Subject: SCARA robot with feeding conveyor

We fill cosmetic powders in our own plants, and our own fitters repair the machines. Today people set empty pans into the fillers by hand. We want a four-axis SCARA robot with a feeding conveyor to do it, 1,000 stations a year.

The pans are square or round, 20 mm across and 3.5 mm high, of 0.3 mm sheet, and weigh up to 10 g. The filler takes them in rows of three at 35 mm pitch, one row every 2 s, for two shifts a day. Its nests lie 20 to 130 mm above the machine bed and up to 115° to either side of the robot's front. The conveyor must hold 100 pans, and a missing pan must be noticed before the pick. We will fit other tools later, so the arm needs 400 mm reach and 3 kg payload at most.

The bed has eight M10 threads: x = 0, 95 and 168 mm at y = 0 and 269, and x = 463 at y = -8 and 275. The station's footprint on the bed may be 650 x 450 mm. The loading end may stand out over the aisle, up to 650 mm from the y = 0 row; people will lean on it with 100 N. Our hoist lifts 55 kg.

Fine powder hangs in the air. We supply 230 V and air at 5 bar, and there is room for a cabinet under the bed. The robot must meet ISO 10218-1. On a stop or a power cut, robot and conveyor stop together and a lifted load stays up.

Our fitters have hand tools only. They must be able to change worn parts, motors, cables and any battery on site. Afterwards the robot must find its taught positions again without measuring instruments.

## Design

**1. Three pans in one pick**

A pick has two swings, four short lift moves and two holds. Stretched out, the arm has about 6.5 kg x 0.31² + 0.5 kg x 0.40² = 0.7 kg m² about the shoulder, or 0.8 with link and rotor. At 38 N m peak a 90° swing takes 2 x √(1.57 x 0.8 / 38) = 0.36 s, say 0.4 s. The cycle is 2 x 0.4 + 4 x 0.15 + 2 x 0.1 = 1.6 s. Picking pans singly would take about 4.8 s a row, so the tool has three suction heads at 35 mm.

**2. A belt that queues against a stop**

The belt slides under the waiting pans and presses them against an end stop. A pocketed, indexing belt would have to stop in step with the robot; this one only runs. At 100 rpm it moves π x 33 x 100 / 60 = 173 mm/s, so the next row closes up in about 0.12 s.

- The belt carries 777 mm of lane: 38 pans in each, 114 in all.
- Lanes are 21 mm wide. Hold-down bars 1 mm above the pans keep them from climbing, and end 2 mm before the first pan.
- A sensor in each lane looks down through a notch in the stop and meets the pan's floor 2.4 mm before the stop's face. A pan further short reads as missing; the cup allows 3.7 mm.
- With the 12 mm cups squeezed 1 mm, the heads stay 1.3 mm over the pans' rims and the tool bar 2.3 mm over the lane bars. At half a bar of vacuum a cup holds 88 mm² x 0.05 = 4.4 N; a pan weighs 0.1 N.

**3. Links of 225 and 175 mm on a riser**

Equal links would also reach 400 mm, but 3 kg at 200 mm loads the elbow with 30% more inertia than at 175 mm. With the elbow at ±146.6° the quill comes within 125 mm of the shoulder axis; the pick lies at 191 mm.

The lift works over 150 mm. A 74.5 mm riser puts the cups' range at 3.5 to 153.5 mm above the bed. Without it, nearly half the stroke would lie below the bed.

**4. Shoulder and elbow: strain wave reducers**

They are short enough to sink into the castings, and have no backlash to spoil the placing. Both turn 51 motor turns to one.

- Shoulder: 200 W, 0.64 x 51 = 33 N m before losses against 17 N m rated; 500°/s asks 4,250 rpm of 6,000.
- Elbow: 100 W, 0.32 x 51 = 16 N m against 11 N m; 600°/s asks 5,100 rpm.

The elbow motor stands on the outer arm. All three arm motors then share one cover, and the inner link carries no cable. One conduit arches from base to arm. Leading cables through the joints would need larger, hollow reducers.

**5. Lift and roll on one quill**

A 16 mm ball screw spline shaft has one turning nut for lift and one for roll, so neither motor rides up and down with the load. A separate slide would have to carry the roll motor up and down. The price is coupling: turning the spline nut alone gives a helix, so the controller turns both.

- Lift: lead 16 mm, pulleys 36:44. 0.32 x 44/36 x 2π / 0.016 = 154 N before losses against 120 N rated; 1,250 mm/s asks 5,730 rpm. With the roll at full speed too it could ask 6,110 of the 6,000 rpm, so the controller limits the two together.
- A spring-applied 0.32 N m brake locks the ball nut against 154 N; quill and 3 kg weigh about 34 N. The roll has no brake, though, and the same load turns the quill with 34 x 0.016 / 2π = 0.09 N m, which only friction in the roll drive resists.
- Roll: two belt stages of 20:68 give 11.6:1 and 3.7 N m before losses, against 3.2 N m rated. One stage of that ratio would need a 220 mm wheel in a 90 mm arm.

**6. Stops that take a runaway**

At 500°/s with 3 kg the shoulder holds about ½ x 1.2 x 8.7² = 45 J. A lug under the link lays a urethane block flat on the base's side at ±130.8°. I estimate 18 kN. The elbow has lugs running in milled tracks, with buffers that land at ±147.5°. The quill's buffers land on a steel cover below and a wear-steel plate above.

**7. Powder outside, heat inside**

The cover has no vents. The lift motor holds its load at about a quarter of its rating, and its heat leaves through four aluminium spacers: 4 x 55 mm² x 150 W/mK / 40 mm = 0.8 W/K. The brake adds 7 W and the other motors their losses, so the temperature under the cover has yet to be worked out. Shaft seals and O-rings close the reducers at motor shafts and seats, but nothing covers the gaps of their roller bearings; they must be ordered with seals there. Conveyor bearings are sealed.

**8. What the fitters need**

- The conveyor lifts off whole after four M6 screws from above, once the leads of its motor and sensors are free. One rail then comes off, and the endless belt slides out.
- Power, encoder, brake and user plugs differ in shape. Those of the three arm motors are alike, so plugs and motors carry the numbers of their drives, 2 to 4. The harness unplugs in the base.
- A lithium cell keeps the encoders' turn counts; a capacitor bridges its change for an estimated 7 minutes.
- The wave generators of shoulder and elbow slide on keyed shafts; bonded ones would need heat or a puller. The shafts have no shoulder, so each generator has a 1.5 mm lip that the end screw clamps to the shaft's end.
- A 5 mm gauge pin through the castings sets the shoulder at 0° and the elbow at 90°.
- A second gauge, clamped to the side of the tool bar, sets lift and roll with the tool on. Its 5 mm pin enters a hole under the arm's nose, 37 mm from the quill's axis, and its shoulder meets the arm 77 mm above the bar. Both gauges are to come with the station; they aren't in the model yet.

**Making, at 1,000 a year**

- Base, inner link, arm frame: A356, gravity die cast, then milled at the seats. A lasting die suits the volume; it asks for draft, rounded corners and cores that draw.
- Nut mount, idler bracket: milled 6061. Pulleys: turned 6061 with cut teeth. Motor flange, nut cover, collars, shafts, rollers: turned steel.
- Rails, lane bars, stop, legs: sawn aluminium bar, then machined.
- Table plate, panels, brackets, stop plate: laser cut, some bent once. Slider bed under the belt: stainless sheet, laser cut and bent down along both sides. Riser: sawn box section.
- Cover, hood, cap, trim: injection-moulded ABS.
- Bought: servos, reducers, quill set, brake, belts, bearings, gearmotor, pneumatics, plugs and glands.

**Assembly**

1. Screw the hand valve and the riser to the table plate. Build the shoulder drive on its flange, lower it into the base, then add the reducer, which the base's bore centres. Bolt the base down.
2. Build the conveyor on its left rail, slip on the belt, close with the right rail, add lanes, stop, legs and feet, and screw it to the table plate.
3. Fit the elbow drive, spline nut, idler with both roll belts, and nut mount to the arm frame.
4. Push the quill up through the spline nut and run the ball nut onto its top. Run the stroke so that the nut aligns, then bolt its bearing.
5. Fit the other two motors, lift belt, stops and harness. Screw on the link, then the cover.
6. Screw the arm to the shoulder, plug in the harness, and fit ejectors and tool.

**Check against the brief**

- Three pans at 35 mm: met.
- One row in 2 s: to be tested, above all for far nests opposite the pick. The 1.6 s use peak torque, too much for two shifts; in 2 s a swing may last 0.6 s and asks 0.8 x 4 x 1.57 / 0.6² = 14 N m over 90°, under the rated 17. A nest at 115° on the side away from the pick lies 156° round. If it is near, the arm swings folded, with (6.5 + 0.5) x 0.19² + 0.1 = 0.35 kg m² and 0.35 x 4 x 2.72 / 0.6² = 11 N m. If it is far, the elbow opens toward it and the shoulder turns only from -8° to -115°: 0.8 x 4 x 1.87 / 0.6² = 16.6 N m. That is hardly under 17, and the opening elbow adds to it, so torque and reducer life are to be tested there. A nest at 20 mm also asks lifts of about 110 mm; in 0.15 s they would peak at 2 x 110 / 0.15 = 1,467 mm/s, over the 1,250, so they must overlap the swings.
- 100 pans queued: met, 114.
- Missing pan noticed before the pick: to be tested, since the sensor must tell the pan's floor from the belt 0.3 mm below it. A pan dropped on the way is not noticed, since there is no vacuum switch.
- 400 mm reach: met. 3 kg: the drives hold and move it; reducer bearing life over two shifts is to be tested. So is the flex life of the arm's leads and tubes, at 16 x 3,600 / 2 = 28,800 rows a day.
- ±115°: met, ±130° at the shoulder, with the elbow bent to the side that suits the nest. Nests at 20 to 130 mm: met, 3.5 to 153.5 mm.
- Bed threads: met, eight 11 mm holes. Footprint: met, about 590 x 390 mm with the conveyor's outlet and sensor leads, which stand out past the 315 mm plate. Overhang: met, 564 mm.
- 100 N at the loading end: one rail alone bends 0.3 mm; legs and feet are to be tested. The cross bar there is only 4 mm thick over the lanes. If it sags 0.5 mm, the lane bars rub on the belt, so its bending must be calculated.
- 55 kg: met, 47 kg.
- 5 bar: not shown; the ejectors' data must confirm half a bar of vacuum at that supply. 230 V: feeds the control cabinet, which is still to be designed.
- Powder: to be tested. The quill runs bare through a hole with 0.5 mm all round; if powder gets in, it needs a wiper. The buyer must say whether the powder can explode, since no part is bought for that.
- Common stop: to be tested; the two-channel circuit that cuts drives and belt belongs in that cabinet. Held load: missed, because of the unbraked roll. The roll motor must have its own spring-applied brake, and such a motor is 30 to 40 mm longer. Its top would stand 186 to 196 mm above the arm's underside, which leaves 16 to 26 mm under the harness bracket, just where the air tubes and the user lead turn. Bracket, cover and leads have to be laid out anew for it. On a power cut the air valve loses its current too, and one that then shut would let the pans drop. It is normally open, so the cups keep hold while air lasts, and a hand valve before it vents the station. ISO 10218-1 is to be assessed.
- Repair on site: met for conveyor and lift belts, all four motors, cables and cell. Both roll belts lie under the nut mount, so ball nut, quill and mount must come out for them, with a dummy sleeve to keep the ball nut's balls in. For the shoulder and elbow motors, the end screw comes out first, then the reducer with its wave generator, then the key; left on the shaft, the key would tear the shaft seal as the motor is drawn out. At peak torque the elbow's key, the more heavily loaded, carries 22 / 51 / 0.004 = 108 N on 9 x 1.2 mm, or 10 N/mm²; wear at the keys has to be tested.
- Zeros without instruments: the gauges give them, but their accuracy is open. Without their gauge, lift and roll would have to be taught again. Its pin has up to 0.02 mm of play, so the outer heads stray by 0.02 x 35 / 37 = 0.02 mm. The same play moves the quill by 0.02 x 400 / 53 = 0.15 mm from the shoulder and 0.02 x 175 / 51 = 0.07 mm from the elbow; whether the nests allow it is to be asked. Other tools will need a gauge that fits them.

Two more points stay open. After the worst shoulder overrun the link ends an estimated 0.3 mm from the conduit gland, too little for an estimate, so the gland must move away. Such a blow also passes through the reducer's bearing, whose static rating must be compared with the 18 kN; bearing and screws are inspected afterwards.

The model that follows has no roll brake yet, and its gland hasn't moved. I won't release it until both are done; the casting dies also wait for the test on far nests, since a larger shoulder reducer would change them.

design.py (build123d, millimetres) builds the pieces and their assembly, and ends with product, the parts list, where each made piece names the folder of its shop programs. Part 1 of 5:

FILE: design.py
"""Four-axis SCARA robot, 400 mm and 3 kg, with a three-head suction tool and a three-lane feeding conveyor."""

import math
from collections import namedtuple
from functools import cache

from build123d import *


UP, DOWN, EAST, WEST, NORTH, SOUTH = (0, 0, 1), (0, 0, -1), (1, 0, 0), (-1, 0, 0), (0, 1, 0), (0, -1, 0)
CUT = Mode.SUBTRACT
CENTRE = [(0, 0)]
PITCH = {3: 0.5, 4: 0.7, 5: 0.8, 6: 1, 8: 1.25, 32: 1.5}
TAP_DRILL = {3: 2.5, 4: 3.3, 5: 4.2, 6: 5, 8: 6.8, 32: 30.5}
CLEARANCE = {3: 3.4, 4: 4.5, 5: 5.5, 6: 6.6, 8: 9}
CAP_HEAD = {3: (5.5, 2.5), 4: (7, 3), 5: (8.5, 4), 8: (13, 6)}  # ISO 4762: head, key
FIT = 0.02  # off every pilot and sliding shaft
PRESS = 0.02  # off a hole that grips an m6 dowel
RING_PRESS = 0.01  # of a tight bearing ring: N7 in a bore, k5 on a shaft
SEAL_PRESS = 0.2  # on the rubber case of a shaft seal
END_FLOAT = 0.2  # so that no pair of bearings is pinched lengthwise
LEAD_IN = 0.5
EDGE_BREAK = 0.5  # on the cut edges of pieces that are too large to tumble

# A set of like holes: their mouths, the way into the work, and what is done to them.
Holes = namedtuple("Holes", "spots way d depth through tap ream sink bore", defaults=(False, False, False, 0, (0, 0)))


def clear(m, spots, way, depth, sunk=False, bore=(0, 0)):
    return Holes(spots, way, CLEARANCE[m], depth, through=True, sink=2.24 * m * sunk, bore=bore)


def tapped(m, spots, way, depth, through=False, bore=(0, 0)):
    return Holes(spots, way, m, depth, through=through, tap=True, bore=bore)


def reamed(d, spots, way, depth, through=False):
    return Holes(spots, way, d, depth, through=through, ream=True)


def broken(d, spots, way):
    """The open mouths of holes, with their edge broken."""
    return Holes(spots, way, d, 2 * EDGE_BREAK, through=True, sink=d + 2 * EDGE_BREAK)


def polar(r, angle, x=0):
    return x + r * math.cos(math.radians(angle)), r * math.sin(math.radians(angle))


def ring(d, count, first=0, x=0):
    return [polar(d / 2, first + 360 * k / count, x) for k in range(count)]


def grid(xs, ys):
    return [(x, y) for x in xs for y in ys]


def pair(half, middle=0):
    return middle - half, middle + half


def at_z(z, spots):
    return [(x, y, z) for x, y in spots]


def at_x(x, spots):
    return [(x, y, z) for y, z in spots]


def at_y(y, spots):
    return [(x, y, z) for x, z in spots]


def at_plane(plane, spots):
    return [tuple(plane.from_local_coords((x, y, 0))) for x, y in spots]


def oblong(x0, x1, y0, y1, r=0):
    """Corners (x, y, radius) of a rounded rectangle, anticlockwise."""
    return [(x0, y0, r), (x1, y0, r), (x1, y1, r), (x0, y1, r)]


def centred(w, h, r=0, x=0, y=0):
    return oblong(*pair(w / 2, x), *pair(h / 2, y), r)


def stadium(x0, x1, r, y=0):
    return oblong(x0 - r, x1 + r, y - r, y + r, r)


def swung(corners, angle):
    """An outline turned about the origin."""
    return [(*tuple(Vector(x, y).rotate(Axis.Z, angle))[:2], r) for x, y, r in corners]


def mirrored(corners):
    """An outline's image across the x axis, still anticlockwise."""
    return [(x, -y, r) for x, y, r in corners[::-1]]


def dowel_slot(pins, d, travel):
    """The slot for the second of two dowels: it points at the first, so that their distance may stray."""
    (x0, y0), (x1, y1) = pins
    return [(x1 + x, y1 + y, r) for x, y, r in swung(stadium(*pair(travel), d / 2), math.degrees(math.atan2(y1 - y0, x1 - x0)))]


def pulley_d(teeth):
    """Outside diameter of a 3GT pulley."""
    return teeth * BELT_PITCH / math.pi - 0.76


LINK_1, LINK_2, STROKE, LEAD = 225, 175, 150, 16
J1, J2, J4, HEADROOM = 75, -109, 72, 5
OVERTRAVEL = 1.5  # from each end of the working stroke to its buffer
TRAVEL = STROKE + 2 * OVERTRAVEL
J1_LIMIT, J2_LIMIT, RATIO = 130, 146.6, 50
LIMB_R, LIMB_H, CAST_DRAFT, CAST_FILLET = 45, 29, 2, 3

# Bought drives, to catalogue sizes
Servo = namedtuple("Servo", "side length flange pilot circle screw count shaft reach key end_screw")
SERVO_200 = Servo(60, 84, 7, 50, 70, 5, 4, 14, 30, 5, 4)
SERVO_100 = Servo(40, 85, 5, 30, 46, 4, 2, 8, 25, 3, 3)
ENCODER_H, KEY_LENGTH, PLUG_H, PLUG_DEPTH = 22, 12, 8, 6
KEY_FLOOR, KEY_TOP = {8: 2.2, 14: 4}, {8: 5.4, 14: 9.3}  # from the axis; servo makers put a 3 mm key on the 8 mm shaft
Reducer = namedtuple("Reducer", "d height ring output teeth circle count out_circle seal out_seal")
SIZE_20 = Reducer(90, 19, 13, 70, 51, 84, 12, 61.4, (74.5, 2), (52.2, 0.8))
SIZE_17 = Reducer(80, 18, 12, 60, 43.5, 74, 8, 52, (65.5, 1.5), (45.5, 0.65))
REDUCER_CLOCK, OUTPUT_PILOT, WASHER_T, LIP_T = 15, 2, 1.5, 1.5
QUILL_D, QUILL_BORE, QUILL_FOOT, QUILL_TOP, QUILL_FLAT = 16, 8, -65, 262, 7
NUT_D, NUT_FLANGE, NUT_FLANGE_T, NUT_CIRCLE, NUT_HUB, NUT_FACE = 48, 64, 6, 56, 36, 16
SPLINE_FACE_SPOTS, SCREW_FACE_SPOTS = ring(30, 4), ring(25, 4)
GLAND_H, GLAND_THREAD, GLAND_SEAT, CONDUIT_D = 33, 9.5, 22, 28.5
GLAND_HEX, GLAND_NECK, GLAND_CAP_THREAD, GLAND_TRAVEL = 10, 18, 30, 1.5  # the cap can be drawn this much further down
GLAND_THROAT, GLAND_BORE, INSERT_ENDS, INSERT_GRIP = 23, 26, (7, 21), 0.4
LUG_T, LUG_END = 0.8, (8.5, 0, 10)
UNION_H, UNION_TAIL, DSUB_SCREWS, DSUB_CUT = 10, 12, 33.3, (27.5, 10.5, 1)
INLET_FLANGE, INLET_FLANGE_T, INLET_BODY, INLET_BARREL, INLET_SPOTS = 39, 2, 28, 12, grid(pair(15.5), pair(15.5))
HARNESS_THREAD, HARNESS_PLUG_D, HARNESS_RING, DSUB_TAIL = 26, 29, (4.5, 17), 8  # the harness's plugs pass through the base's gland hole

# Table, riser and the base's foot
TABLE_T, RISER_H, RISER_TUBE, RISER_WALL = 10, 74.5, (150, 75, 10), 8
TABLE = oblong(-320, 270, -150, 165, 3)
BASE_REAR, BASE_FRONT, FOOT_HALF, FOOT_T = -112, 51, 70, 10
RISER_ENDS = (-110, 50)
FOOT_SPOTS = grid(pair(60, -38), pair(60))  # four M8 on a 120 square
DOWEL_SPOTS = grid([-38], pair(60))
RISER_SPOTS = grid(pair(55, -30), pair(45))
TABLE_GLAND_X, TABLE_BUSH, BUSH_D = -181, (-176, 45), 22
TABLE_MOUNTS = grid((-283, -188, -115), (-126, 143))
CORNER_MOUNTS = grid([180], (-134, 149))  # an M10 and its washer lie clear of the conveyor's feet
TABLE_MOUTHS = broken(11, at_z(TABLE_T, TABLE_MOUNTS + CORNER_MOUNTS), DOWN)
HAND_VALVE_AT, HAND_VALVE_SIZE, HAND_VALVE_SPOTS = (-300, -70), (26, 36, 18), [(-9, -12), (9, 12)]
TABLE_VALVE_TAPS = tapped(4, [(HAND_VALVE_AT[0] + x, HAND_VALVE_AT[1] + y, TABLE_T) for x, y in HAND_VALVE_SPOTS], DOWN, TABLE_T, through=True)
VALVE_Z, SWITCH_Z = 48, 63
VALVE_SPOTS, VALVE_PORTS = grid((-58, -12), [VALVE_Z]), grid((-72, -49, -35, -21), [VALVE_Z])
SWITCH_SPOTS, SWITCH_PORT = grid((-54, -13), [SWITCH_Z]), (-42, SWITCH_Z - 1)
PORT_H, PUSH_IN = 18, 15  # the push-in fittings stand through the riser's wall, their release collars free
BRANCH_PITCH, BRANCH_END = 10.5, -28  # the supply's Y piece, inside the riser
RISER_FOOT_TAPS = tapped(8, at_z(RISER_H, FOOT_SPOTS), DOWN, 8, through=True)
RISER_DOWELS = reamed(6 - PRESS, at_z(RISER_H, DOWEL_SPOTS), DOWN, 8, through=True)
RISER_TABLE_TAPS = tapped(8, at_z(0, RISER_SPOTS), UP, 8, through=True)
RISER_SIDE_TAPS = tapped(3, at_y(-RISER_TUBE[0] / 2, VALVE_SPOTS + SWITCH_SPOTS), NORTH, RISER_WALL, through=True)
RISER_PORTS = Holes(at_y(-RISER_TUBE[0] / 2, VALVE_PORTS), NORTH, 11, RISER_WALL, through=True)
RISER_SWITCH_PORT = Holes(at_y(-RISER_TUBE[0] / 2, [SWITCH_PORT]), NORTH, 8.5, RISER_WALL + 1, through=True)

# Base: z from its foot
BASE_H, BASE_HALF, BASE_CORNER, BASE_DRAFT, BASE_GLAND_X = 134, 52, 8, 1, -88
BASE_WALL, REAR_WALL, SCREW_WAY, GLAND_WAY = 12, 8, 15, 18
BASE_ROOF, BASE_DECK, DECK_REAR, DRIVE_SEAT, MOTOR_WAY = 124, 96, -54, 106, 63
FLANGE_T, FLANGE_SPOTS, SEAL_14, SEAL_8 = 14, ring(72, 4), (14, 24, 7), (8, 16, 5)
PILOT_DEPTH = 3
PANEL = Plane((-109, 0, 53), x_dir=SOUTH, z_dir=WEST)
PANEL_SIZE, PANEL_WINDOW, PANEL_SPOTS, PANEL_T = (82, 86), (60, 78), grid(pair(36), pair(36)), 3
PANEL_INLET, PANEL_UNIONS, PANEL_DSUB, PANEL_EARTH = (0, -14), [(21, 30), (3, 30), (21, 14)], (-9, 16), (-13, 31)
AIR_LINES = (6, 6, 4)
HATCH = Plane((-65, 49, 57), x_dir=WEST, z_dir=NORTH)  # battery cover
HATCH_SIZE, HATCH_WINDOW, HATCH_SPOTS = (74, 76), (52, 66), grid(pair(31), pair(31))
CELL_X, BOARD_X, BOARD_SIZE, BOARD_T, BOARD_LIFT, BOARD_SPOTS = 15, -11, (26, 60), 1.6, 8 - PANEL_T, grid([0], pair(26))
BOARD_INLET, BOARD_SOCKETS = (0, -17), grid(pair(6), (9, 17))
BASE_FOOT_HOLES = clear(8, at_z(0, FOOT_SPOTS), UP, FOOT_T)
BASE_DOWEL = reamed(6, at_z(0, DOWEL_SPOTS[:1]), UP, FOOT_T, through=True)
BASE_DOWEL_SLOT = dowel_slot(DOWEL_SPOTS, BASE_DOWEL.d, 1)  # 6 H7 wide
BASE_FLANGE_HOLES = clear(4, at_z(DRIVE_SEAT, FLANGE_SPOTS), DOWN, DRIVE_SEAT - BASE_DECK + 1)
BASE_GLAND_TAP = tapped(32, [(BASE_GLAND_X, 0, BASE_H)], DOWN, GLAND_WAY - 3 * PITCH[32])
BASE_PANEL_TAPS = tapped(4, at_plane(PANEL, PANEL_SPOTS), EAST, BASE_WALL, through=True)
BASE_HATCH_TAPS = tapped(4, at_plane(HATCH, HATCH_SPOTS), SOUTH, BASE_WALL + 1, through=True)
FLANGE_BASE_TAPS = tapped(4, at_z(0, FLANGE_SPOTS), UP, 8)
FLANGE_PIN = (37, 6.5)
BASE_FLANGE_DOWEL = reamed(4 - PRESS, at_z(DRIVE_SEAT, [FLANGE_PIN]), DOWN, 6)
FLANGE_SLOT_W, FLANGE_SLOT_DEPTH = 4, 6.5  # 4 H7 wide
FLANGE_DOWEL_SLOT = dowel_slot([*CENTRE, FLANGE_PIN], FLANGE_SLOT_W, 0.5)  # the rim centres the flange and the dowel only keeps it from turning
# A 5 mm gauge pin through the link masters the shoulder at 0 and the elbow at 90 degrees
ZERO_D, J1_ZERO, J2_ZERO = 5, (41, 34), 36
BASE_ZERO = reamed(ZERO_D, at_z(BASE_H, [J1_ZERO]), DOWN, 8)
FLANGE_MOTOR_TAPS = tapped(5, at_z(0, ring(SERVO_200.circle, 4, 45)), UP, 8.5)
FLANGE_REDUCER_TAPS = tapped(3, at_z(FLANGE_T, ring(SIZE_20.circle, SIZE_20.count, REDUCER_CLOCK)), DOWN, 8.5)
PANEL_DSUB_TAPS = tapped(3, at_z(PANEL_T, grid(pair(DSUB_SCREWS / 2, PANEL_DSUB[0]), PANEL_DSUB[1:])), DOWN, PANEL_T, through=True)
PANEL_INLET_TAPS = tapped(3, [(PANEL_INLET[0] + x, PANEL_INLET[1] + y, PANEL_T) for x, y in INLET_SPOTS], DOWN, PANEL_T, through=True)
PANEL_EARTH_HOLE = clear(4, at_z(PANEL_T, [PANEL_EARTH]), DOWN, PANEL_T, sunk=True)
HOLDER_SPOTS, CELL_Z = grid([0], pair(15)), 13
HATCH_STANDOFFS = Holes([(BOARD_X, y, 0) for _, y in BOARD_SPOTS], UP, 4.2, PANEL_T, through=True)
HATCH_HOLDER_TAPS = tapped(3, [(CELL_X, y, 0) for _, y in HOLDER_SPOTS], UP, PANEL_T, through=True)

# Inner link: x from the shoulder, z from its underside
SHOULDER_GAP, ELBOW_GAP, LIMB_EDGE = 3, 4, 2
BAY_HALF, BAY_DEPTH = 36, 20
LINK_BAYS = [oblong(44, 72, *pair(16), 8), oblong(133, 178, *pair(BAY_HALF), 8)]
HUB_ROOMS, GREASE_ROOM = [(0, 44, 18), (LINK_1, 36, 14)], (40, 8)
J1_STOP, J2_STOP = 130.8, 147.5  # where the buffers land
# Shoulder stop: a lug under the link lays a buffer flat on the base's side. 45 J squeeze it 5.1 mm with 18 kN, at 135.1 degrees
SHOULDER_PAD, SHOULDER_PAD_WEB, SHOULDER_PAD_SPOTS, SHOULDER_PAD_X = (28, 35, 12), 3.5, grid([0], pair(9)), -68
SHOULDER_LUG_H, SHOULDER_LUG_HALF, SHOULDER_LUG_END, SHOULDER_LUG_ROOT = 40, 23, 124, 4
SHOULDER_PAD_Z = SHOULDER_PAD[1] / 2 - SHOULDER_LUG_H
FLANK_Y = BASE_HALF - (BASE_H + SHOULDER_GAP + SHOULDER_PAD_Z - FOOT_T) * math.tan(math.radians(BASE_DRAFT)) + SHOULDER_PAD[2]
SHOULDER_FLANKS = [Plane(Rot(0, 0, -side * J1_STOP) * Pos(SHOULDER_PAD_X, side * FLANK_Y, SHOULDER_PAD_Z) * Rot(side * 90, 0, 0)) for side in (-1, 1)]
LUG_NOSE = FLANK_Y / math.sin(math.radians(J1_STOP))
SHOULDER_LUG_SIDE = [(LUG_NOSE - SHOULDER_LUG_HALF / math.tan(math.radians(J1_STOP)), -SHOULDER_LUG_HALF, 3), (SHOULDER_LUG_END, -SHOULDER_LUG_HALF, 8)]
SHOULDER_LUG = [(LUG_NOSE, 0, 2), *SHOULDER_LUG_SIDE, *mirrored(SHOULDER_LUG_SIDE)]
SHOULDER_LUG_CORE = [(97.5, 0, 5), (117, -22.5, 5), (117, 22.5, 5)]
SHOULDER_PAD_HOLES = clear(3, at_z(SHOULDER_PAD[2], SHOULDER_PAD_SPOTS), DOWN, SHOULDER_PAD[2], bore=(6.5, SHOULDER_PAD[2] - SHOULDER_PAD_WEB))
LINK_PAD_TAPS = [tapped(3, at_plane(flank, SHOULDER_PAD_SPOTS), tuple(-flank.z_dir), 7.5) for flank in SHOULDER_FLANKS]
# Elbow stop: each casting's lug runs in a track milled in the other. 9.7 J squeeze the buffer between them 5.7 mm with 3.4 kN, at 152.4 degrees
STOP_LUG, STOP_LUG_W, TRACK_DEPTH, TRACK_CORNER, LUG_PLAY = (50, 85), 12, 2, 4.5, 1  # the lugs' ends, from the elbow's axis
STOP_LUG_H = ELBOW_GAP + TRACK_DEPTH - LUG_PLAY
FLANK_STOCK = 1  # the tracks take it off the cast lugs
LINK_LUG = oblong(LINK_1 - STOP_LUG[1], LINK_1 - STOP_LUG[0], *pair(STOP_LUG_W / 2 + FLANK_STOCK), 1)
TRACK_W = 46
LINK_TRACK = [(LINK_1 - back, STOP_LUG_W / 2 + y, TRACK_CORNER) for back, y in ((91, 0), (45, 0), (12, TRACK_W), (82, TRACK_W))]
LINK_TRACKS = [LINK_TRACK, mirrored(LINK_TRACK)]
LINK_SHOULDER_HOLES = clear(3, at_z(LIMB_H, ring(SIZE_20.out_circle, 12)), DOWN, LIMB_H - OUTPUT_PILOT, bore=(6, 4))
LINK_ELBOW_HOLES = clear(3, at_z(0, ring(SIZE_17.out_circle, 12, x=LINK_1)), UP, LIMB_H - OUTPUT_PILOT, bore=(6, 4))
LINK_J1_ZERO = reamed(ZERO_D, at_z(0, [J1_ZERO]), UP, LIMB_H, through=True)
LINK_J2_ZERO = reamed(ZERO_D, [(LINK_1 - J2_ZERO, J2_ZERO, LIMB_H - TRACK_DEPTH)], DOWN, LIMB_H - TRACK_DEPTH, through=True)
LINK_SHOULDER_MOUTHS, LINK_ELBOW_MOUTHS = (broken(holes.bore[0], holes.spots, holes.way) for holes in (LINK_SHOULDER_HOLES, LINK_ELBOW_HOLES))
LINK_ZERO_MOUTH = broken(ZERO_D, at_z(LIMB_H, [J1_ZERO]), DOWN)

# Outer arm: x from the elbow, z from its underside
BOSS_D, BOSS_H, BOSS_BORE, NUT_COVER_T = 58, 20, 38, 5
ELBOW_MOTOR_Z, SPLINE_SEAT, TUB_FLOOR, IDLER_SEAT = 22, 12, 8, 7
ROLL_X, IDLER_X, LIFT_X = 50.1, 105.3, 104.6  # belts 252-3GT, 279-3GT and 261-3GT
TUB_SIDE = [(46, 27, 6), (84, 27, 3), (84, 37, 6), (127, 37, 6), (127, 27, 3), (149, 27, 3), (149, 37, 6), (212, 37, 37)]
TUB = [(x, -y, r) for x, y, r in TUB_SIDE] + TUB_SIDE[::-1]
MOTOR_WELL, MOTOR_SPOT, NUT_SPOT, NUT_DEPTH, ELBOW_WAY = 72, 58, 66, 16, 12
IDLER_POCKET = oblong(IDLER_X - 27, IDLER_X + 16, -25, 25, 4.5)
DECK_UNDER, DECK_TOP, DECK_TAIL, DECK_NECK, DECK_HALF, LEG_INSIDE = 57, 66, -4, 29.5, 36.5, 27.5
MOUNT_LEGS = [(60, 82), (129, 147)]
DECK_SIDE = [(DECK_TAIL, DECK_NECK, 3), (MOUNT_LEGS[0][0], DECK_NECK, 4.5), (MOUNT_LEGS[0][0], DECK_HALF, 0), (156, DECK_HALF, 10), (166, 33, 10), (208, 33, 33)]
DECK = [(x, -y, r) for x, y, r in DECK_SIDE] + DECK_SIDE[::-1]
DECK_WAYS = [(ROLL_X, 28), (IDLER_X, 28)]
DECK_FORK = oblong(DECK_TAIL - 8, 24, *pair(21.5), 4.5)  # round the elbow motor
MOUNT_Y = 31.5
MOUNT_SPOTS = grid((77, 142.5), pair(MOUNT_Y)) + [(65, MOUNT_Y), (133.5, -MOUNT_Y)]
MOUNT_PINS = [(65, -MOUNT_Y), (133.5, MOUNT_Y)]
PLATE_SIZE, PLATE_T, PLATE_SPOTS, SLOT_TRAVEL = (52, 58), 5, grid(pair(18), pair(24.5)), 1.5
SPACER_H, HANGER_H, HANGER_SPOTS = 40, 36, grid([0], pair(24.5))
BRAKE_D, BRAKE_H, BRAKE_FLANGE, BRAKE_PLATE_T, BRAKE_SPOTS, BRAKE_HUB = 39, 14, 3, 3, ring(33, 3), (15, 12, 8)
IDLER_SPOTS = grid((-16, 5), pair(18.5))
TRIM_PEGS, NUT_COVER_SPOTS = grid((20, 165), pair(41)), ring(47, 3)
FRAME_REDUCER_TAPS = tapped(3, at_z(SIZE_17.ring, ring(SIZE_17.circle, SIZE_17.count, -REDUCER_CLOCK)), UP, 7.5)
FRAME_MOTOR_TAPS = tapped(4, at_z(ELBOW_MOTOR_Z, ring(SERVO_100.circle, 2, -45)), DOWN, 6.1)
FRAME_ZERO = reamed(ZERO_D, [(J2_ZERO, J2_ZERO, TRACK_DEPTH)], UP, 8)
FRAME_TOOL_ZERO = reamed(ZERO_D, [(LINK_2 + 37, 0, 0)], UP, 8)  # for the gauge on the tool bar, which masters lift and roll
ELBOW_PAD, ELBOW_PAD_WEB, PAD_ANGLE = (STOP_LUG[1] - STOP_LUG[0], 16, STOP_LUG_H + TRACK_DEPTH), 4.5, 180 - J2_STOP
PAD_BACK = STOP_LUG_W / 2 + ELBOW_PAD[1]
ELBOW_SEATS = [Plane(Rot(0, 0, side * PAD_ANGLE) * Pos(sum(STOP_LUG) / 2, side * (ELBOW_PAD[1] / 2 - PAD_BACK), TRACK_DEPTH) * Rot(180, 0, 0)) for side in (-1, 1)]
ELBOW_PAD_HOLE = clear(3, at_z(ELBOW_PAD[2], CENTRE), DOWN, ELBOW_PAD[2], bore=(6.5, ELBOW_PAD[2] - ELBOW_PAD_WEB))
FRAME_PAD_TAPS = tapped(3, [tuple(plane.origin) for plane in ELBOW_SEATS], UP, TUB_FLOOR - TRACK_DEPTH + 1, through=True)
FRAME_TRACK = swung([(x, y, TRACK_CORNER) for x, y in ((45.5, -PAD_BACK), (90, -PAD_BACK), (90, 15), (39, 40))], PAD_ANGLE)
FRAME_TRACKS = [FRAME_TRACK, mirrored(FRAME_TRACK)]
LUG_SIDE = swung([(x, FLANK_STOCK - PAD_BACK, 1) for x in (STOP_LUG[0], STOP_LUG[1] + 1)], PAD_ANGLE)
FRAME_LUG = [(x, -y, r) for x, y, r in LUG_SIDE] + LUG_SIDE[::-1]
FRAME_COVER_TAPS = tapped(3, [(LINK_2 + x, y, -BOSS_H) for x, y in NUT_COVER_SPOTS], UP, 7)
FRAME_NUT_TAPS = tapped(4, at_z(SPLINE_SEAT, ring(NUT_CIRCLE, 6, 30, LINK_2)), DOWN, 7.5)
FRAME_IDLER_TAPS = tapped(4, [(IDLER_X + x, y, IDLER_SEAT) for x, y in IDLER_SPOTS], DOWN, IDLER_SEAT, through=True)
FRAME_MOUNT_TAPS = tapped(4, at_z(LIMB_H, MOUNT_SPOTS), DOWN, 9.5)
FRAME_DOWELS = reamed(4 - PRESS, at_z(LIMB_H, MOUNT_PINS), DOWN, 6)
FRAME_PEG_HOLES = Holes(at_z(LIMB_H, TRIM_PEGS), DOWN, 3.3, 4)
MOUNT_HOLES = clear(4, at_z(DECK_TOP, MOUNT_SPOTS), DOWN, DECK_TOP - LIMB_H, bore=(7.5, 4.5))
MOUNT_DOWEL = reamed(4, at_z(LIMB_H, MOUNT_PINS[1:]), UP, 6.5)  # the one next to the quill
MOUNT_DOWEL_SLOT = dowel_slot(MOUNT_PINS[::-1], MOUNT_DOWEL.d, 0.5)  # 4 H7 wide
MOUNT_NUT_WAY = NUT_D + 0.3  # the ball nut floats in it until the quill has aligned it with the spline nut
MOUNT_NUT_TAPS = tapped(4, at_z(DECK_TOP, ring(NUT_CIRCLE, 6, 30, LINK_2)), DOWN, DECK_TOP - DECK_UNDER, through=True)
MOUNT_PLATE_TAPS = tapped(4, [(c + x, y, DECK_TOP) for c in (ROLL_X, LIFT_X) for x, y in PLATE_SPOTS], DOWN, DECK_TOP - DECK_UNDER, through=True)
MOUNT_KEY_WAYS = Holes([(IDLER_X + x, y, DECK_TOP) for x, y in IDLER_SPOTS], DOWN, 5, DECK_TOP - DECK_UNDER, through=True)  # to tension the second roll belt, with the lift motor lifted off
RELIEF_SPOTS, RELIEF = ring(SERVO_100.circle, 2, -45, ROLL_X), (7.5, 1)  # for the tips of the roll motor's screws
FORK_SPOTS, NECK_SPOTS = (grid(xs, [(DECK_UNDER + DECK_TOP) / 2]) for xs in ((3, 14), (39, 49)))
BRACKET_SPOTS = FORK_SPOTS + NECK_SPOTS
MOUNT_SIDE_TAPS = [tapped(4, at_y(side * DECK_NECK, spots), (0, -side, 0), 8.5, through=spots is FORK_SPOTS) for side in (1, -1) for spots in (FORK_SPOTS, NECK_SPOTS)]

# Belts, pulleys and the roll axis's intermediate shaft
BELT_PITCH, BELT_W, BELT_BACK, BELT_PLAY, TOOTH_W = 3, 9, 1.26, 0.5, 9
GROOVE_DEPTH, GROOVE_ROOT, GROOVE_TIP, GROOVE_FLANK = 1.14, 0.85, 0.25, 10  # 3GT: depth, root and tip radii, flank angle
PINION_TEETH, WHEEL_TEETH, LIFT_TEETH, SCREW_TEETH = 20, 68, 36, 44
HUB_D, HUB_TOP, SPACER_RING_H, BELT_FLANGE_T, WHEEL_FLANGE, WHEEL_TOP, NECK_D, NECK_H = 22, 17, 2, 1, 67, 10.5, 13, 1
SHOULDER_D = 10  # every abutment of a 688 bears on its inner ring only
PULLEY_SET_TAP = tapped(3, [(0, HUB_D / 2, 13.5)], SOUTH, 7.5, through=True)
SPLINE_TEETH_Z, SCREW_TEETH_Z = -2.5, 2.5  # from the nuts' faces
SPLINE_PULLEY_HOLES = clear(4, at_z(SPLINE_TEETH_Z + TOOTH_W, SPLINE_FACE_SPOTS), DOWN, SPLINE_TEETH_Z + TOOTH_W)
SCREW_PULLEY_HOLES = clear(4, at_z(SCREW_TEETH_Z + TOOTH_W, SCREW_FACE_SPOTS), DOWN, SCREW_TEETH_Z + TOOTH_W, bore=(7.5, 4.5))
LOW_BELT_Z = SPLINE_SEAT + NUT_FACE + SPLINE_TEETH_Z
MID_BELT_Z = DECK_TOP + PLATE_T - SERVO_100.reach - BELT_PLAY
TOP_BELT_Z = DECK_TOP + NUT_FACE + SCREW_TEETH_Z
B688, B6800, B6802 = (8, 16, 5), (10, 19, 5), (15, 24, 5)
IDLER_FOOT, IDLER_BODY = oblong(-24, 13, -24, 24, 4), [(-24, -13, 2), (13, -13, 13), (13, 13, 13), (-24, 13, 2)]
IDLER_FOOT_T, IDLER_H, IDLER_JAWS, IDLER_BACK, IDLER_LOW_SEAT = 6, 36.5, (10, 30), -13, 8.5  # from the bracket's foot
IDLER_WAY = Holes([(0, 0, IDLER_H)], DOWN, 14, IDLER_H, through=True)
SHAFT_LENGTH, SHAFT_HEAD, SHAFT_KEYS = 45, 2, [(18, 12), (40, 8)]  # from the shaft's shoulder
SHAFT_END_TAP = tapped(3, [(0, 0, SHAFT_LENGTH)], DOWN, 7.5)
COLLAR_D, COLLAR_H, COLLAR_SLIT, BUFFER_D, BUFFER_T = 32, 6, 1.5, 32, 7
COLLAR_SCREW_X, COLLAR_STEP_X, COLLAR_SEAT = 12, 9, 6  # the clamp screw's head lies in a milled step
CLIP_T, CLIP_GROOVE = 1, (15.2, 1.1)  # DIN 471 for a 16 mm shaft
STOP_PLATE_D, STOP_PLATE_WAY, STOP_PLATE_T, SLEEVE_H = 63, 18, 4, 22.5
STOP_PLATE_SPOTS, BEARING_SPOTS = ([polar(NUT_CIRCLE / 2, angle) for angle in angles] for angles in ((30, 150, 210, 330), (90, 270)))
STOP_PLATE_HOLES = clear(4, at_z(STOP_PLATE_T, STOP_PLATE_SPOTS), DOWN, STOP_PLATE_T)
STOP_PLATE_Z = DECK_TOP + NUT_FLANGE_T + SLEEVE_H
LOW_BUFFER, TOP_BUFFER = -BOSS_H - NUT_COVER_T - HEADROOM - BUFFER_T, STOP_PLATE_Z + STOP_PLATE_T + TRAVEL - HEADROOM
CLIP_ZS = (LOW_BUFFER - COLLAR_H - CLIP_T / 2, TOP_BUFFER + BUFFER_T + COLLAR_H + CLIP_T / 2)
COLLAR_HOLE = clear(3, [(COLLAR_SCREW_X, COLLAR_SEAT, COLLAR_H / 2)], SOUTH, COLLAR_SEAT - COLLAR_SLIT / 2)
COLLAR_TAP = tapped(3, [(COLLAR_SCREW_X, -COLLAR_SLIT / 2, COLLAR_H / 2)], SOUTH, 12, through=True)

# Cover, hood and cap
TRIM_TOP, TRIM_PLAY, COVER_RIM, COVER_TOP, TOWER_TOP, SHELL, COVER_EDGE = 32.5, 0.2, 31, 218, 227, 2.5, 5
COVER_HALF, COVER_REAR_X = (41, 35.5), 2  # half widths at rim and top
COVER_CREASE = (160, 158, 151, 141, 131, 120, 110)  # centre of the flank's front round, at even steps from rim to top
NOSE_HALF, TOWER_X, HOOD_DRAFT = (38, 29.5), 143, 1.5
CAP_RIM = Plane((LINK_2, 0, 254)).rotated((0, 12, 0))
CAP_CROWN = Plane((LINK_2, 0, 272.5)).rotated((0, 8, 0))
CAP_HALF, CAP_LIP, CAP_ROOF, COLLAR_WAY = (28.7, 24), 2.5, 2, 38
POST_SPOTS, POST_TOP = grid([133], pair(10)), 264
WALL_FILLET, BOSS_FILLET = 1.3, 0.6  # in the mouldings' inside corners
COVER_GATE_X, COVER_GATE_W, GATE_POCKET = 108, 12, (16, 0.8)  # the cover is gated under its rim, over a pocket in the trim
COVER_WINDOW, COVER_SPOTS, BLADE_SPOTS = oblong(-23, 86, -20, 20, 10), [(8, 25), *grid([74], pair(25))], grid((8, 17), [-25])
BRACKET_T, BRACKET_LEG, BRACKET_FOOT, LEG_FLARE = 3, (20, 55), 55, (80, 190)
STAY_LIP, STAY_SPOTS, ARM_EARTH = -18, grid((26, 49), [-22.3]), (30, 165)
BRACKET_TOP = COVER_TOP - SHELL
ARM_UNIONS, ARM_DSUB, ARM_BUTTON, ARM_LAMP = [(32, -10), (32, 8), (49, -10)], (62, 9), (64, -10), (77, -8)
BRACKET_FOOT_HOLES = clear(4, at_y(DECK_NECK + BRACKET_T, BRACKET_SPOTS), SOUTH, BRACKET_T)
BRACKET_EARTH_HOLE = clear(4, at_y(DECK_NECK + BRACKET_T, [ARM_EARTH]), SOUTH, BRACKET_T, sunk=True)
BRAKE_SOCKET_FACE, BRAKE_SOCKET_EAR = Plane((40, DECK_NECK - 5, 180), x_dir=UP, z_dir=WEST), (10, -6)
BRACKET_SOCKET_TAP = tapped(3, [tuple(BRAKE_SOCKET_FACE.from_local_coords(spot)) for spot in at_y(5 + BRACKET_T, [BRAKE_SOCKET_EAR])], SOUTH, BRACKET_T, through=True)
BRACKET_STAY_HOLES = clear(3, at_z(BRACKET_TOP, STAY_SPOTS), DOWN, BRACKET_T, sunk=True)
STAY_TAPS = tapped(3, at_z(BRACKET_TOP - BRACKET_T, STAY_SPOTS), DOWN, BRACKET_T, through=True)
STAY_FOOT_HOLES = clear(4, at_y(-DECK_NECK - BRACKET_T, BRACKET_SPOTS), NORTH, BRACKET_T)
BRACKET_COVER_TAPS = tapped(3, at_z(BRACKET_TOP, COVER_SPOTS + BLADE_SPOTS), DOWN, BRACKET_T, through=True)
BRACKET_DSUB_TAPS = tapped(3, at_z(BRACKET_TOP, grid(pair(DSUB_SCREWS / 2, ARM_DSUB[0]), ARM_DSUB[1:])), DOWN, BRACKET_T, through=True)

# Suction tool and its air
LANE_PITCH, TOOL_HUB, TOOL_SOCKET, TOOL_W, TOOL_T, HEAD_H, HEAD_LET_IN, HEAD_POCKET = 35, (24, 30), 18, 16, 10, 13, 1, (13, 5)
HEAD_XS, HUB_SPOTS, HUB_SPIGOT, HUB_RECESS = (-LANE_PITCH, 0, LANE_PITCH), grid(pair(8.5), [0]), (11, 1.5), 2.7
TOOL_Z, HEAD_SLOT = QUILL_FOOT + TOOL_SOCKET - TOOL_HUB[1], TOOL_W + 0.1
CUP_LIP, CUP_SQUEEZE = 10.5, 1  # from the floor of the head's pocket
HUB_SET_TAPS = tapped(4, at_y(-TOOL_HUB[0] / 2, grid([0], (16.5, 23))), NORTH, 4.5, through=True)
HUB_BAR_TAPS = tapped(3, at_z(0, HUB_SPOTS), UP, 7.5)
HUB_PORT = tapped(5, [(0, TOOL_HUB[0] / 2, 6)], SOUTH, 6.5, bore=(9, 1))
HUB_AIRWAY = Holes(HUB_PORT.spots, SOUTH, 2.5, TOOL_HUB[0] / 2)
HUB_RISER = Holes([(0, 0, -HUB_SPIGOT[1])], UP, 3, 9.5)
BAR_HUB_HOLES = clear(3, at_z(-TOOL_T, HUB_SPOTS), UP, TOOL_T, bore=(6, 4.5))
BAR_AIR_TAPS = tapped(5, at_z(0, grid(HEAD_XS, [0])), DOWN, TOOL_T, through=True)
EJECTOR_L, EJECTOR_D, TUBE_GRIP, STUB_R, STUB_BENDS, STUB_HEADING = 42, 12.8, 7, 19, (48, 48, 12), 249
THROTTLE_OUTLET, THROTTLE_STEM = Pos(6, 0, 20) * Rot(0, STUB_BENDS[0] - STUB_BENDS[2], 0), 9
# The ejectors' stay: its blade stands between the first and the third, x the way they lean and y up from the cover
BLADE = Plane(Pos(*ARM_UNIONS[0], COVER_TOP) * Rot(0, 0, STUB_HEADING) * Pos(0, EJECTOR_D / 2 + BRACKET_T) * Rot(90, 0, 0))
BLADE_XS, FINGER_W, FINGER_L, TIE_AT, TIE_W, TIE_T = (9, 17), 6, 27, 20.5, 2.5, 1
BLADE_FOOT = [(3, -30, 4), (24, -30, 3), *((x, y, 0) for x, y, _ in at_plane(BLADE.offset(2 * BRACKET_T), grid(BLADE_XS[::-1], [0]))), (3, -20, 4)]

# Conveyor: x from its middle, y along it, z from the rails' underside
CONVEYOR_X, LEG_H, RAIL_T, RAIL_H, RAIL_GAP, RAIL_ENDS = 152, 42, 15, 60, 170, (-660, 215)
BAND_W, BAND_T, ROLLER_D, ROLLER_Z, DRIVE_Y, TAIL_Y = 160, 1, 32, 28.5, 185, -642
BAND_TOP = ROLLER_Z + ROLLER_D / 2 + BAND_T
PAN_W, PAN_H, PAN_FLOOR = 20, 3.5, 0.3  # the pans that are fed, square or round
CROWN, CROWN_FLAT, ROLLER_HALF, AXLE_HALF, TAKE_UP = 0.2, 40, 84, 96.5, 5
LANES_X, CROSS_YS, STOP_Y, HOLD_START, HOLD_LEAD_IN = -7, (-631, 81), 135, -651, 30
HOLD_END, MOUTH_Y = STOP_Y - PAN_W - 2, -690  # the lanes lie open over the first pan, and at their mouths
LANE_BAR, HOLD_BAR, CROSS_BAR = 14, (10, 10), (12, 8)
LANE_XS = [LANES_X + x for x in HEAD_XS]
FENCE_XS = [LANES_X + LANE_PITCH * (k - 1.5) for k in range(4)]
BAR_Z, FENCE_END, FENCE_NOTCH = RAIL_H - LANE_BAR, STOP_Y - 0.5, CROSS_BAR[0] + 0.2
CEILING = BAND_TOP + PAN_H + 1  # hold-down bars and tunnels lie flush
TUNNEL_H, HOLD_NOTCH = CEILING - BAR_Z, BAR_Z + CROSS_BAR[1] - CEILING
TUNNEL_W, STOP_HALF = LANE_PITCH - LANE_BAR + 0.4, RAIL_GAP / 2 - 0.3
LEG_YS, LEG_W, LEG_SPOTS = (-98, 110), 40, grid([0], pair(11))
SOLE_T, SOLE_HALF, SOLE_SPOTS = 10, 118, grid(pair(108.5), [0])
INFEED_W, INFEED_T, INFEED_NOSE, INFEED_Y = 40, 10, -6.5, -32  # y from the tail roller, z from the lane bars' undersides
INFEED_SECTION = [(INFEED_NOSE - back, z) for back, z in ((INFEED_W, -INFEED_T), (10, -INFEED_T), (6.5, -3.5), (0, -1), (0, 0), (INFEED_W, 0))]
INFEED_SLOTS = [centred(4.8, 4.8 + 2 * TAKE_UP, 2.4, x, INFEED_Y) for x in FENCE_XS]
RAIL_TOP_Y = -615
BED_ENDS, BED_T, BED_FLANGE, CLINCH_HOLE, BED_SPOTS = (-600, 165), 2, 20, 5.4, grid((-570, -335, -100, 135), [31])
BLOCK_SIZE, BLOCK_Y, BLOCK_SPOTS = (25, 40, 6), 195, grid((-6.5, 7), pair(12))
GEARMOTOR_SPOTS, GEARHEAD_L, ROLLER_WAY = grid(pair(16), pair(16)), 32, 21
RAIL_X = (RAIL_GAP + RAIL_T) / 2
BLOCK_X = RAIL_GAP / 2 + RAIL_T - BLOCK_SIZE[0] / 2
# Each sensor looks down through a notch in the stop, and meets the pan's floor 2.4 before the stop's face
SENSOR_YS, SENSOR_H, SENSOR_NOSE, SENSOR_TAIL, SENSOR_DIP, SENSOR_TRAVEL = (11, 20), 8, (1, 6.5), 26, 68, 1
BEAM_W, BEAM_DEPTH = 7, 10.5
BEAM_NOTCHES = [centred(BEAM_W, 2 * SENSOR_NOSE[1], BEAM_W / 2 - 0.2, x) for x in LANE_XS]
TABLE_RISER_HOLES = clear(8, at_z(0, RISER_SPOTS), UP, TABLE_T, sunk=True)
TABLE_SOLE_TAPS = tapped(6, [(CONVEYOR_X + x, y, 0) for x, _ in SOLE_SPOTS for y in LEG_YS], UP, TABLE_T, through=True)
TABLE_GLAND_TAP = tapped(32, [(TABLE_GLAND_X, 0, 0)], UP, TABLE_T, through=True)
LEG_HOLES = clear(6, at_z(LEG_H, LEG_SPOTS), DOWN, LEG_H)
SOLE_LEG_HOLES = clear(6, [(x, y, 0) for x in pair(RAIL_X) for _, y in LEG_SPOTS], UP, SOLE_T, sunk=True)
SOLE_TABLE_HOLES = clear(6, at_z(SOLE_T, SOLE_SPOTS), DOWN, SOLE_T, sunk=True)
FENCE_INFEED_TAP = tapped(4, [(0, TAIL_Y + INFEED_Y, 0)], UP, 8)
FENCE_HOLES = clear(3, at_z(LANE_BAR, grid([0], CROSS_YS)), DOWN, LANE_BAR - CROSS_BAR[1], sunk=True)
HOLD_HOLES = clear(3, at_z(HOLD_BAR[1], grid([0], CROSS_YS)), DOWN, HOLD_BAR[1] - HOLD_NOTCH, sunk=True)
CROSS_TOP_TAPS = tapped(3, at_z(0, grid(FENCE_XS + LANE_XS, [0])), UP, CROSS_BAR[1], through=True)
CROSS_END_TAPS = [tapped(4, [(side * RAIL_GAP / 2, 0, CROSS_BAR[1] / 2)], (-side, 0, 0), 12) for side in (-1, 1)]
BLOCK_HOLES = clear(4, at_z(BLOCK_SIZE[2], BLOCK_SPOTS), DOWN, BLOCK_SIZE[2], sunk=True)
STOP_BLOCK_TAPS = tapped(4, at_z(LANE_BAR, grid(pair(BLOCK_X - BLOCK_SPOTS[-1][0]), pair(BLOCK_SPOTS[-1][1], BLOCK_Y - STOP_Y))), DOWN, 8)
STOP_SENSOR_TAPS = tapped(3, at_z(LANE_BAR, grid(LANE_XS, SENSOR_YS)), DOWN, 9)
BED_HOLES = [Holes(at_x(side * RAIL_GAP / 2, BED_SPOTS), (-side, 0, 0), CLINCH_HOLE, BED_T, through=True) for side in (-1, 1)]
ROLLER_SOCKET = reamed(8, [(0, 0, -RAIL_GAP / 2 - B6802[2])], UP, 23)
ROLLER_SET_TAP = tapped(4, [(0, ROLLER_D / 2, -76)], SOUTH, 13, through=True)
AXLE_TAPS = tapped(4, at_x(-5, grid([0], pair(RAIL_X - 1))), EAST, 10, through=True)


def rail_holes(side):
    """The holes of the left (-1) or right (1) rail, whose middle plane is x = 0."""
    outside, inward = side * RAIL_T / 2, (-side, 0, 0)
    holes = {"bed": clear(4, at_x(outside, BED_SPOTS), inward, RAIL_T, sunk=True),
             "cross bar": clear(4, at_x(outside, grid(CROSS_YS, [BAR_Z + CROSS_BAR[1] / 2])), inward, RAIL_T, sunk=True),
             "leg": tapped(6, [(0, y + v, 0) for y in LEG_YS for _, v in LEG_SPOTS], UP, 11),
             "top": tapped(4, [(0, RAIL_TOP_Y, RAIL_H)], DOWN, 10),
             "block": tapped(4, [(side * (BLOCK_X - RAIL_X - x), BLOCK_Y + y, RAIL_H) for x, y in BLOCK_SPOTS[:2]], DOWN, 8),
             "take-up": clear(4, [(-side, RAIL_ENDS[0], ROLLER_Z)], NORTH, TAIL_Y - TAKE_UP - RAIL_ENDS[0] - 3)}
    if side < 0:
        holes["gearmotor"] = tapped(3, [(outside, DRIVE_Y + y, ROLLER_Z + z) for y, z in GEARMOTOR_SPOTS], inward, 9.5)
    return holes


# ---------------------------------------------------------------- features

def rounded_corners(corners):
    """For each corner (x, y, radius): where its arc starts, its middle, where it ends, and the radius, negative in a right turn."""
    arcs = []
    for k, (x, y, r) in enumerate(corners):
        here = Vector(x, y)
        back, ahead = ((Vector(*corners[i][:2]) - here).normalized() for i in (k - 1, (k + 1) % len(corners)))
        half = math.acos(back.dot(ahead)) / 2
        middle = here + (back + ahead).normalized() * (r / math.sin(half) - r)
        arcs.append((here + back * (r / math.tan(half)), middle, here + ahead * (r / math.tan(half)), math.copysign(r, ahead.cross(back).Z)))
    return arcs


def outline(corners, plane=Plane.XY):
    arcs = rounded_corners(corners)
    with BuildSketch(plane) as sketch:
        with BuildLine():
            for (start, middle, end, r), (following, *_) in zip(arcs, arcs[1:] + arcs[:1]):
                if r:
                    ThreePointArc(start, middle, end)
                if (following - end).length > 1e-6:
                    Line(end, following)
        make_face()
    return sketch.sketch


def prism(corners, z0, z1, mode=Mode.ADD, draft=0, plane=Plane.XY):
    """An outline extruded from z0 to z1, narrowing by its draft."""
    return extrude(outline(corners, plane.offset(z0)), z1 - z0, taper=draft, mode=mode)


def turned(profile, mode=Mode.ADD, x=0):
    """A profile of (radius, z) revolved about the upright axis at x."""
    with BuildSketch(Plane.XZ) as sketch:
        Polygon(*[(x + r, z) for r, z in profile], align=None)
    return revolve(sketch.sketch, Axis((x, 0, 0), UP), mode=mode)


def disc(d, z0, z1, mode=Mode.ADD, spots=CENTRE, plane=Plane.XY):
    with BuildSketch(plane.offset(z0)) as sketch:
        with Locations(*spots):
            Circle(d / 2)
    extrude(sketch.sketch, z1 - z0, mode=mode)


def hexagon(flats, z0, z1, mode=Mode.ADD):
    with BuildSketch(Plane.XY.offset(z0)) as sketch:
        RegularPolygon(flats / 2, 6, major_radius=False)
    extrude(sketch.sketch, z1 - z0, mode=mode)


def mouths(holes, lift=0):
    """Where the heads of screws bear in a set of holes, or on a piece that lies lift thick over them."""
    way = Vector(holes.way)
    return [Plane(Vector(spot) + way * (holes.bore[1] - lift), z_dir=-way).location for spot in holes.spots]


def seat(d, mouth, way, depth):
    """Cuts a flat-bottomed bore with its lead-in."""
    with BuildPart() as tool:
        turned([(0, 0), (d / 2 + LEAD_IN, 0), (d / 2, LEAD_IN), (d / 2, depth), (0, depth)])
    with Locations(Plane(mouth, z_dir=way)):
        add(tool.part, mode=CUT)


def drill_size(holes):
    """Diameter and full-diameter depth of the drill that starts a hole."""
    if holes.tap:
        return TAP_DRILL[holes.d], holes.depth + 3 * PITCH[holes.d] * (not holes.through)
    if holes.ream:
        return round(holes.d - 0.2, 1), holes.depth + (not holes.through)
    return holes.d, holes.depth


def drill(*sets):
    for holes in sets:
        r, (core, deep) = holes.d / 2, drill_size(holes)
        mouth = [(r, 0)]
        if holes.sink:
            mouth = [(holes.sink / 2, 0), (r, holes.sink / 2 - r)]
        if holes.bore[0]:
            mouth = [(holes.bore[0] / 2, 0), (holes.bore[0] / 2, holes.bore[1]), (r, holes.bore[1])]
        run_on = [(core / 2, holes.depth), (core / 2, deep)] if deep > holes.depth else []
        with BuildPart() as tool:
            turned([(0, 0), *mouth, (r, holes.depth), *run_on, (0, deep + 0.3 * core * (not holes.through))])
        with Locations(*[Plane(spot, z_dir=holes.way) for spot in holes.spots]):
            add(tool.part, mode=CUT)


def cored(corners, z0, z1, draft=CAST_DRAFT, edge=CAST_FILLET):
    """A drafted body with a rounded far end: the outside of a casting, or a pocket in it."""
    with BuildPart() as body:
        prism(corners, z0, z1, draft=draft)
        fillet(body.edges().group_by(Axis.Z)[-1 if z1 > z0 else 0], edge)
    return body.part


def keyseat(shaft, width, middle, length):
    prism(centred(width, length, width / 2, y=middle), KEY_FLOOR[shaft], shaft, CUT, plane=Plane.YZ)


def keyway(shaft, width, z0, z1):
    prism(oblong(0, KEY_TOP[shaft], *pair(width / 2)), z0, z1, CUT)


def slots(spots, z0, z1):
    for x, y in spots:
        prism(stadium(*pair(SLOT_TRAVEL, x), CLEARANCE[4] / 2, y), z0, z1, CUT)

def groove_side(teeth):
    """One side of the groove that lies on +x: its bottom, both ends of its flank, and where its tip radius meets the land."""
    r, along, across = pulley_d(teeth) / 2, Vector(polar(1, GROOVE_FLANK)), Vector(polar(1, GROOVE_FLANK + 90))
    low = Vector(r - GROOVE_DEPTH + GROOVE_ROOT, 0) + across * GROOVE_ROOT
    beside = low + across * GROOVE_TIP
    flank = along * (math.sqrt((r - GROOVE_TIP) ** 2 - beside.dot(across) ** 2) - beside.dot(along))
    return Vector(r - GROOVE_DEPTH, 0), low, low + flank, (beside + flank).normalized() * r


def grooves(teeth, z0):
    """Cuts a pulley's rim back to its toothed outline."""
    r, (bottom, *side) = pulley_d(teeth) / 2, groove_side(teeth)
    tooth = [*(Vector(p.X, -p.Y) for p in side[::-1]), bottom, *side]
    rows = [[p.rotate(Axis.Z, 360 * k / teeth) for p in tooth] for k in range(teeth)]
    with BuildSketch(Plane.XY.offset(z0)) as sketch:
        Circle(r + 1)
        with BuildLine():
            for points, following in zip(rows, rows[1:] + rows[:1]):
                RadiusArc(*points[:2], -GROOVE_TIP)
                Line(*points[1:3])
                ThreePointArc(*points[2:5])
                Line(*points[4:6])
                RadiusArc(*points[5:], -GROOVE_TIP)
                RadiusArc(points[-1], following[0], -r)
        make_face(mode=CUT)
    extrude(sketch.sketch, TOOTH_W, mode=CUT)


def bore_of(d, z0, z1, lead_in=0.3):
    """The inner side of a turned profile, from z1 back to z0."""
    return [(d / 2 + lead_in, z1), (d / 2, z1 - lead_in), (d / 2, z0 + lead_in), (d / 2 + lead_in, z0)]


def fittings_cut(unions, dsub, z0, z1):
    for spot, tube in zip(unions, AIR_LINES):
        disc(tube + 6.3, z0, z1, CUT, [spot])
    prism(centred(*DSUB_CUT, *dsub), z0, z1, CUT)  # DA-15 cut-out


# ---------------------------------------------------------------- table, riser and base

def make_table_plate():
    with BuildPart() as plate:
        prism(TABLE, 0, TABLE_T)
        chamfer(plate.edges().filter_by(Plane.XY), EDGE_BREAK)
        disc(TABLE_MOUTHS.d, 0, TABLE_T, CUT, TABLE_MOUNTS + CORNER_MOUNTS)
        disc(BUSH_D, 0, TABLE_T, CUT, [TABLE_BUSH])
        drill(TABLE_RISER_HOLES, TABLE_SOLE_TAPS, TABLE_GLAND_TAP, TABLE_MOUTHS, TABLE_VALVE_TAPS)
    return plate.part


def make_riser():
    w, h, r = RISER_TUBE
    with BuildPart() as riser:
        prism(centred(w, h, r, y=RISER_H / 2), *RISER_ENDS, plane=Plane.YZ)
        prism(centred(w - 2 * RISER_WALL, h - 2 * RISER_WALL, r - RISER_WALL, y=RISER_H / 2), *RISER_ENDS, CUT, plane=Plane.YZ)
        chamfer(riser.edges().filter_by(Plane.YZ), EDGE_BREAK)
        split(bisect_by=Plane.XY, keep=Keep.TOP)
        split(bisect_by=Plane.XY.offset(RISER_H), keep=Keep.BOTTOM)
        drill(RISER_FOOT_TAPS, RISER_DOWELS, RISER_TABLE_TAPS, RISER_SIDE_TAPS, RISER_PORTS, RISER_SWITCH_PORT)
    return riser.part


def base_outside(stock=0):
    with BuildPart() as outside:
        prism(oblong(BASE_REAR - 0.4, BASE_FRONT + 0.4, *pair(FOOT_HALF), 6), -2, FOOT_T, draft=BASE_DRAFT)
        prism(oblong(BASE_REAR, BASE_FRONT, *pair(BASE_HALF), BASE_CORNER), FOOT_T, BASE_H, draft=BASE_DRAFT)
        fillet(outside.edges().group_by(Axis.Z)[-1], LIMB_EDGE)
        split(bisect_by=Plane.XY.offset(-stock), keep=Keep.TOP)
    return outside.part


def base_room():
    """The hollow of the base, open below, with the deck that carries the shoulder drive and the ways to its screws"""
    with BuildPart() as room:
        add(cored(oblong(BASE_REAR + REAR_WALL, BASE_FRONT - BASE_WALL, *pair(BASE_HALF - BASE_WALL), 6), -2, BASE_ROOF, BASE_DRAFT))
        add(cored(oblong(DECK_REAR, 2 * BASE_FRONT, *pair(FOOT_HALF), 6), BASE_H, BASE_DECK), mode=CUT)
        fillet(room.edges(Select.NEW), CAST_FILLET / 2)
        for x, y in FLANGE_SPOTS[:2] + FLANGE_SPOTS[3:]:
            add(cored(stadium(x, x, SCREW_WAY / 2, y), -2, BASE_DECK, BASE_DRAFT, CAST_FILLET / 2))
    return room.part


def base_well(stock=0):
    """The cored well of the shoulder drive, and the motor's way through the deck"""
    with BuildPart() as well:
        add(cored(stadium(0, 0, SIZE_20.d / 2 - 1.5), BASE_H, DRIVE_SEAT + stock))
        prism(centred(MOTOR_WAY + 1, MOTOR_WAY + 1, 11), DRIVE_SEAT + 3, BASE_DECK, draft=CAST_DRAFT)
    return well.part


def make_base():
    with BuildPart() as base:
        add(base_outside())
        add(base_room(), mode=CUT)
        add(base_well(), mode=CUT)
        seat(SIZE_20.d, (0, 0, BASE_H), DOWN, BASE_H - DRIVE_SEAT)  # 90 H7
        for plane, size, window in ((PANEL, PANEL_SIZE, PANEL_WINDOW), (HATCH, HATCH_SIZE, HATCH_WINDOW)):
            prism(centred(size[0] + 1, size[1] + 1, 4.5), 0, 4, CUT, plane=plane)
            prism(centred(*window, 4.5), -BASE_WALL - 1, 0, CUT, plane=plane)
        for d, deep in ((BASE_GLAND_TAP.d, BASE_GLAND_TAP.depth), drill_size(BASE_GLAND_TAP)):
            disc(d, BASE_H - deep, BASE_H, CUT, [(BASE_GLAND_X, 0)])
        prism(BASE_DOWEL_SLOT, 0, FOOT_T, CUT)
        drill(BASE_FOOT_HOLES, BASE_DOWEL, BASE_FLANGE_HOLES, BASE_FLANGE_DOWEL, BASE_ZERO, BASE_PANEL_TAPS, BASE_HATCH_TAPS)
    return base.part


def make_connector_panel():
    with BuildPart() as panel:
        prism(centred(*PANEL_SIZE, 4), 0, PANEL_T)
        disc(CLEARANCE[4], 0, PANEL_T, CUT, PANEL_SPOTS)
        disc(INLET_BODY + 0.4, 0, PANEL_T, CUT, [PANEL_INLET])
        fittings_cut(PANEL_UNIONS, PANEL_DSUB, 0, PANEL_T)
        drill(PANEL_DSUB_TAPS, PANEL_INLET_TAPS, PANEL_EARTH_HOLE)
    return panel.part


def make_battery_cover():
    with BuildPart() as cover:
        prism(centred(*HATCH_SIZE, 4), 0, PANEL_T)
        disc(CLEARANCE[4], 0, PANEL_T, CUT, HATCH_SPOTS)
        drill(HATCH_HOLDER_TAPS, HATCH_STANDOFFS)
    return cover.part


def make_battery_board():
    with BuildPart() as board:
        prism(centred(*BOARD_SIZE), 0, BOARD_T)
        disc(3.2, 0, BOARD_T, CUT, BOARD_SPOTS)
    return board.part


SEAL_FLOOR = FLANGE_T - 2
FLANGE_OUTSIDE = [(44.5, 0), ((SIZE_20.d - FIT) / 2, LEAD_IN), ((SIZE_20.d - FIT) / 2, FLANGE_T - 0.3), (44.7, FLANGE_T)]
FLANGE_INSIDE = [(10, FLANGE_T), (10, SEAL_FLOOR), (SEAL_14[1] / 2, SEAL_FLOOR), (SEAL_14[1] / 2, PILOT_DEPTH + 1), (SEAL_14[1] / 2 + LEAD_IN, PILOT_DEPTH),
                 (SERVO_200.pilot / 2, PILOT_DEPTH), (SERVO_200.pilot / 2, LEAD_IN), (SERVO_200.pilot / 2 + LEAD_IN, 0)]


def make_motor_flange():
    with BuildPart() as flange:
        turned(FLANGE_OUTSIDE + FLANGE_INSIDE)
        prism(FLANGE_DOWEL_SLOT, 0, FLANGE_SLOT_DEPTH, CUT)
        drill(FLANGE_BASE_TAPS, FLANGE_MOTOR_TAPS, FLANGE_REDUCER_TAPS)
    return flange.part


# ---------------------------------------------------------------- links

def link_outside(stock=0):
    with BuildPart() as outside:
        add(cored(stadium(0, LINK_1, LIMB_R), -2, LIMB_H, edge=LIMB_EDGE))
        prism(LINK_LUG, LIMB_H, LIMB_H + STOP_LUG_H + stock, draft=CAST_DRAFT)
        fillet(outside.edges().filter_by_position(Axis.Z, LIMB_H, LIMB_H).filter_by_position(Axis.Y, *pair(STOP_LUG_W)).filter_by_position(Axis.X, 0, LINK_1), CAST_FILLET / 2)
        split(bisect_by=Plane.XY.offset(-stock), keep=Keep.TOP)
    return outside.part


def link_rooms():
    """Two bays, the stop lug's core and a room in each hub, all open below; the link is stout from its shoulder to the lug"""
    return [*(cored(bay, -2, BAY_DEPTH) for bay in LINK_BAYS), cored(SHOULDER_LUG_CORE, -2 - SHOULDER_LUG_H, BAY_DEPTH, edge=LIMB_EDGE),
            *(cored(stadium(x, x, d / 2), -2, deep) for x, d, deep in HUB_ROOMS)]
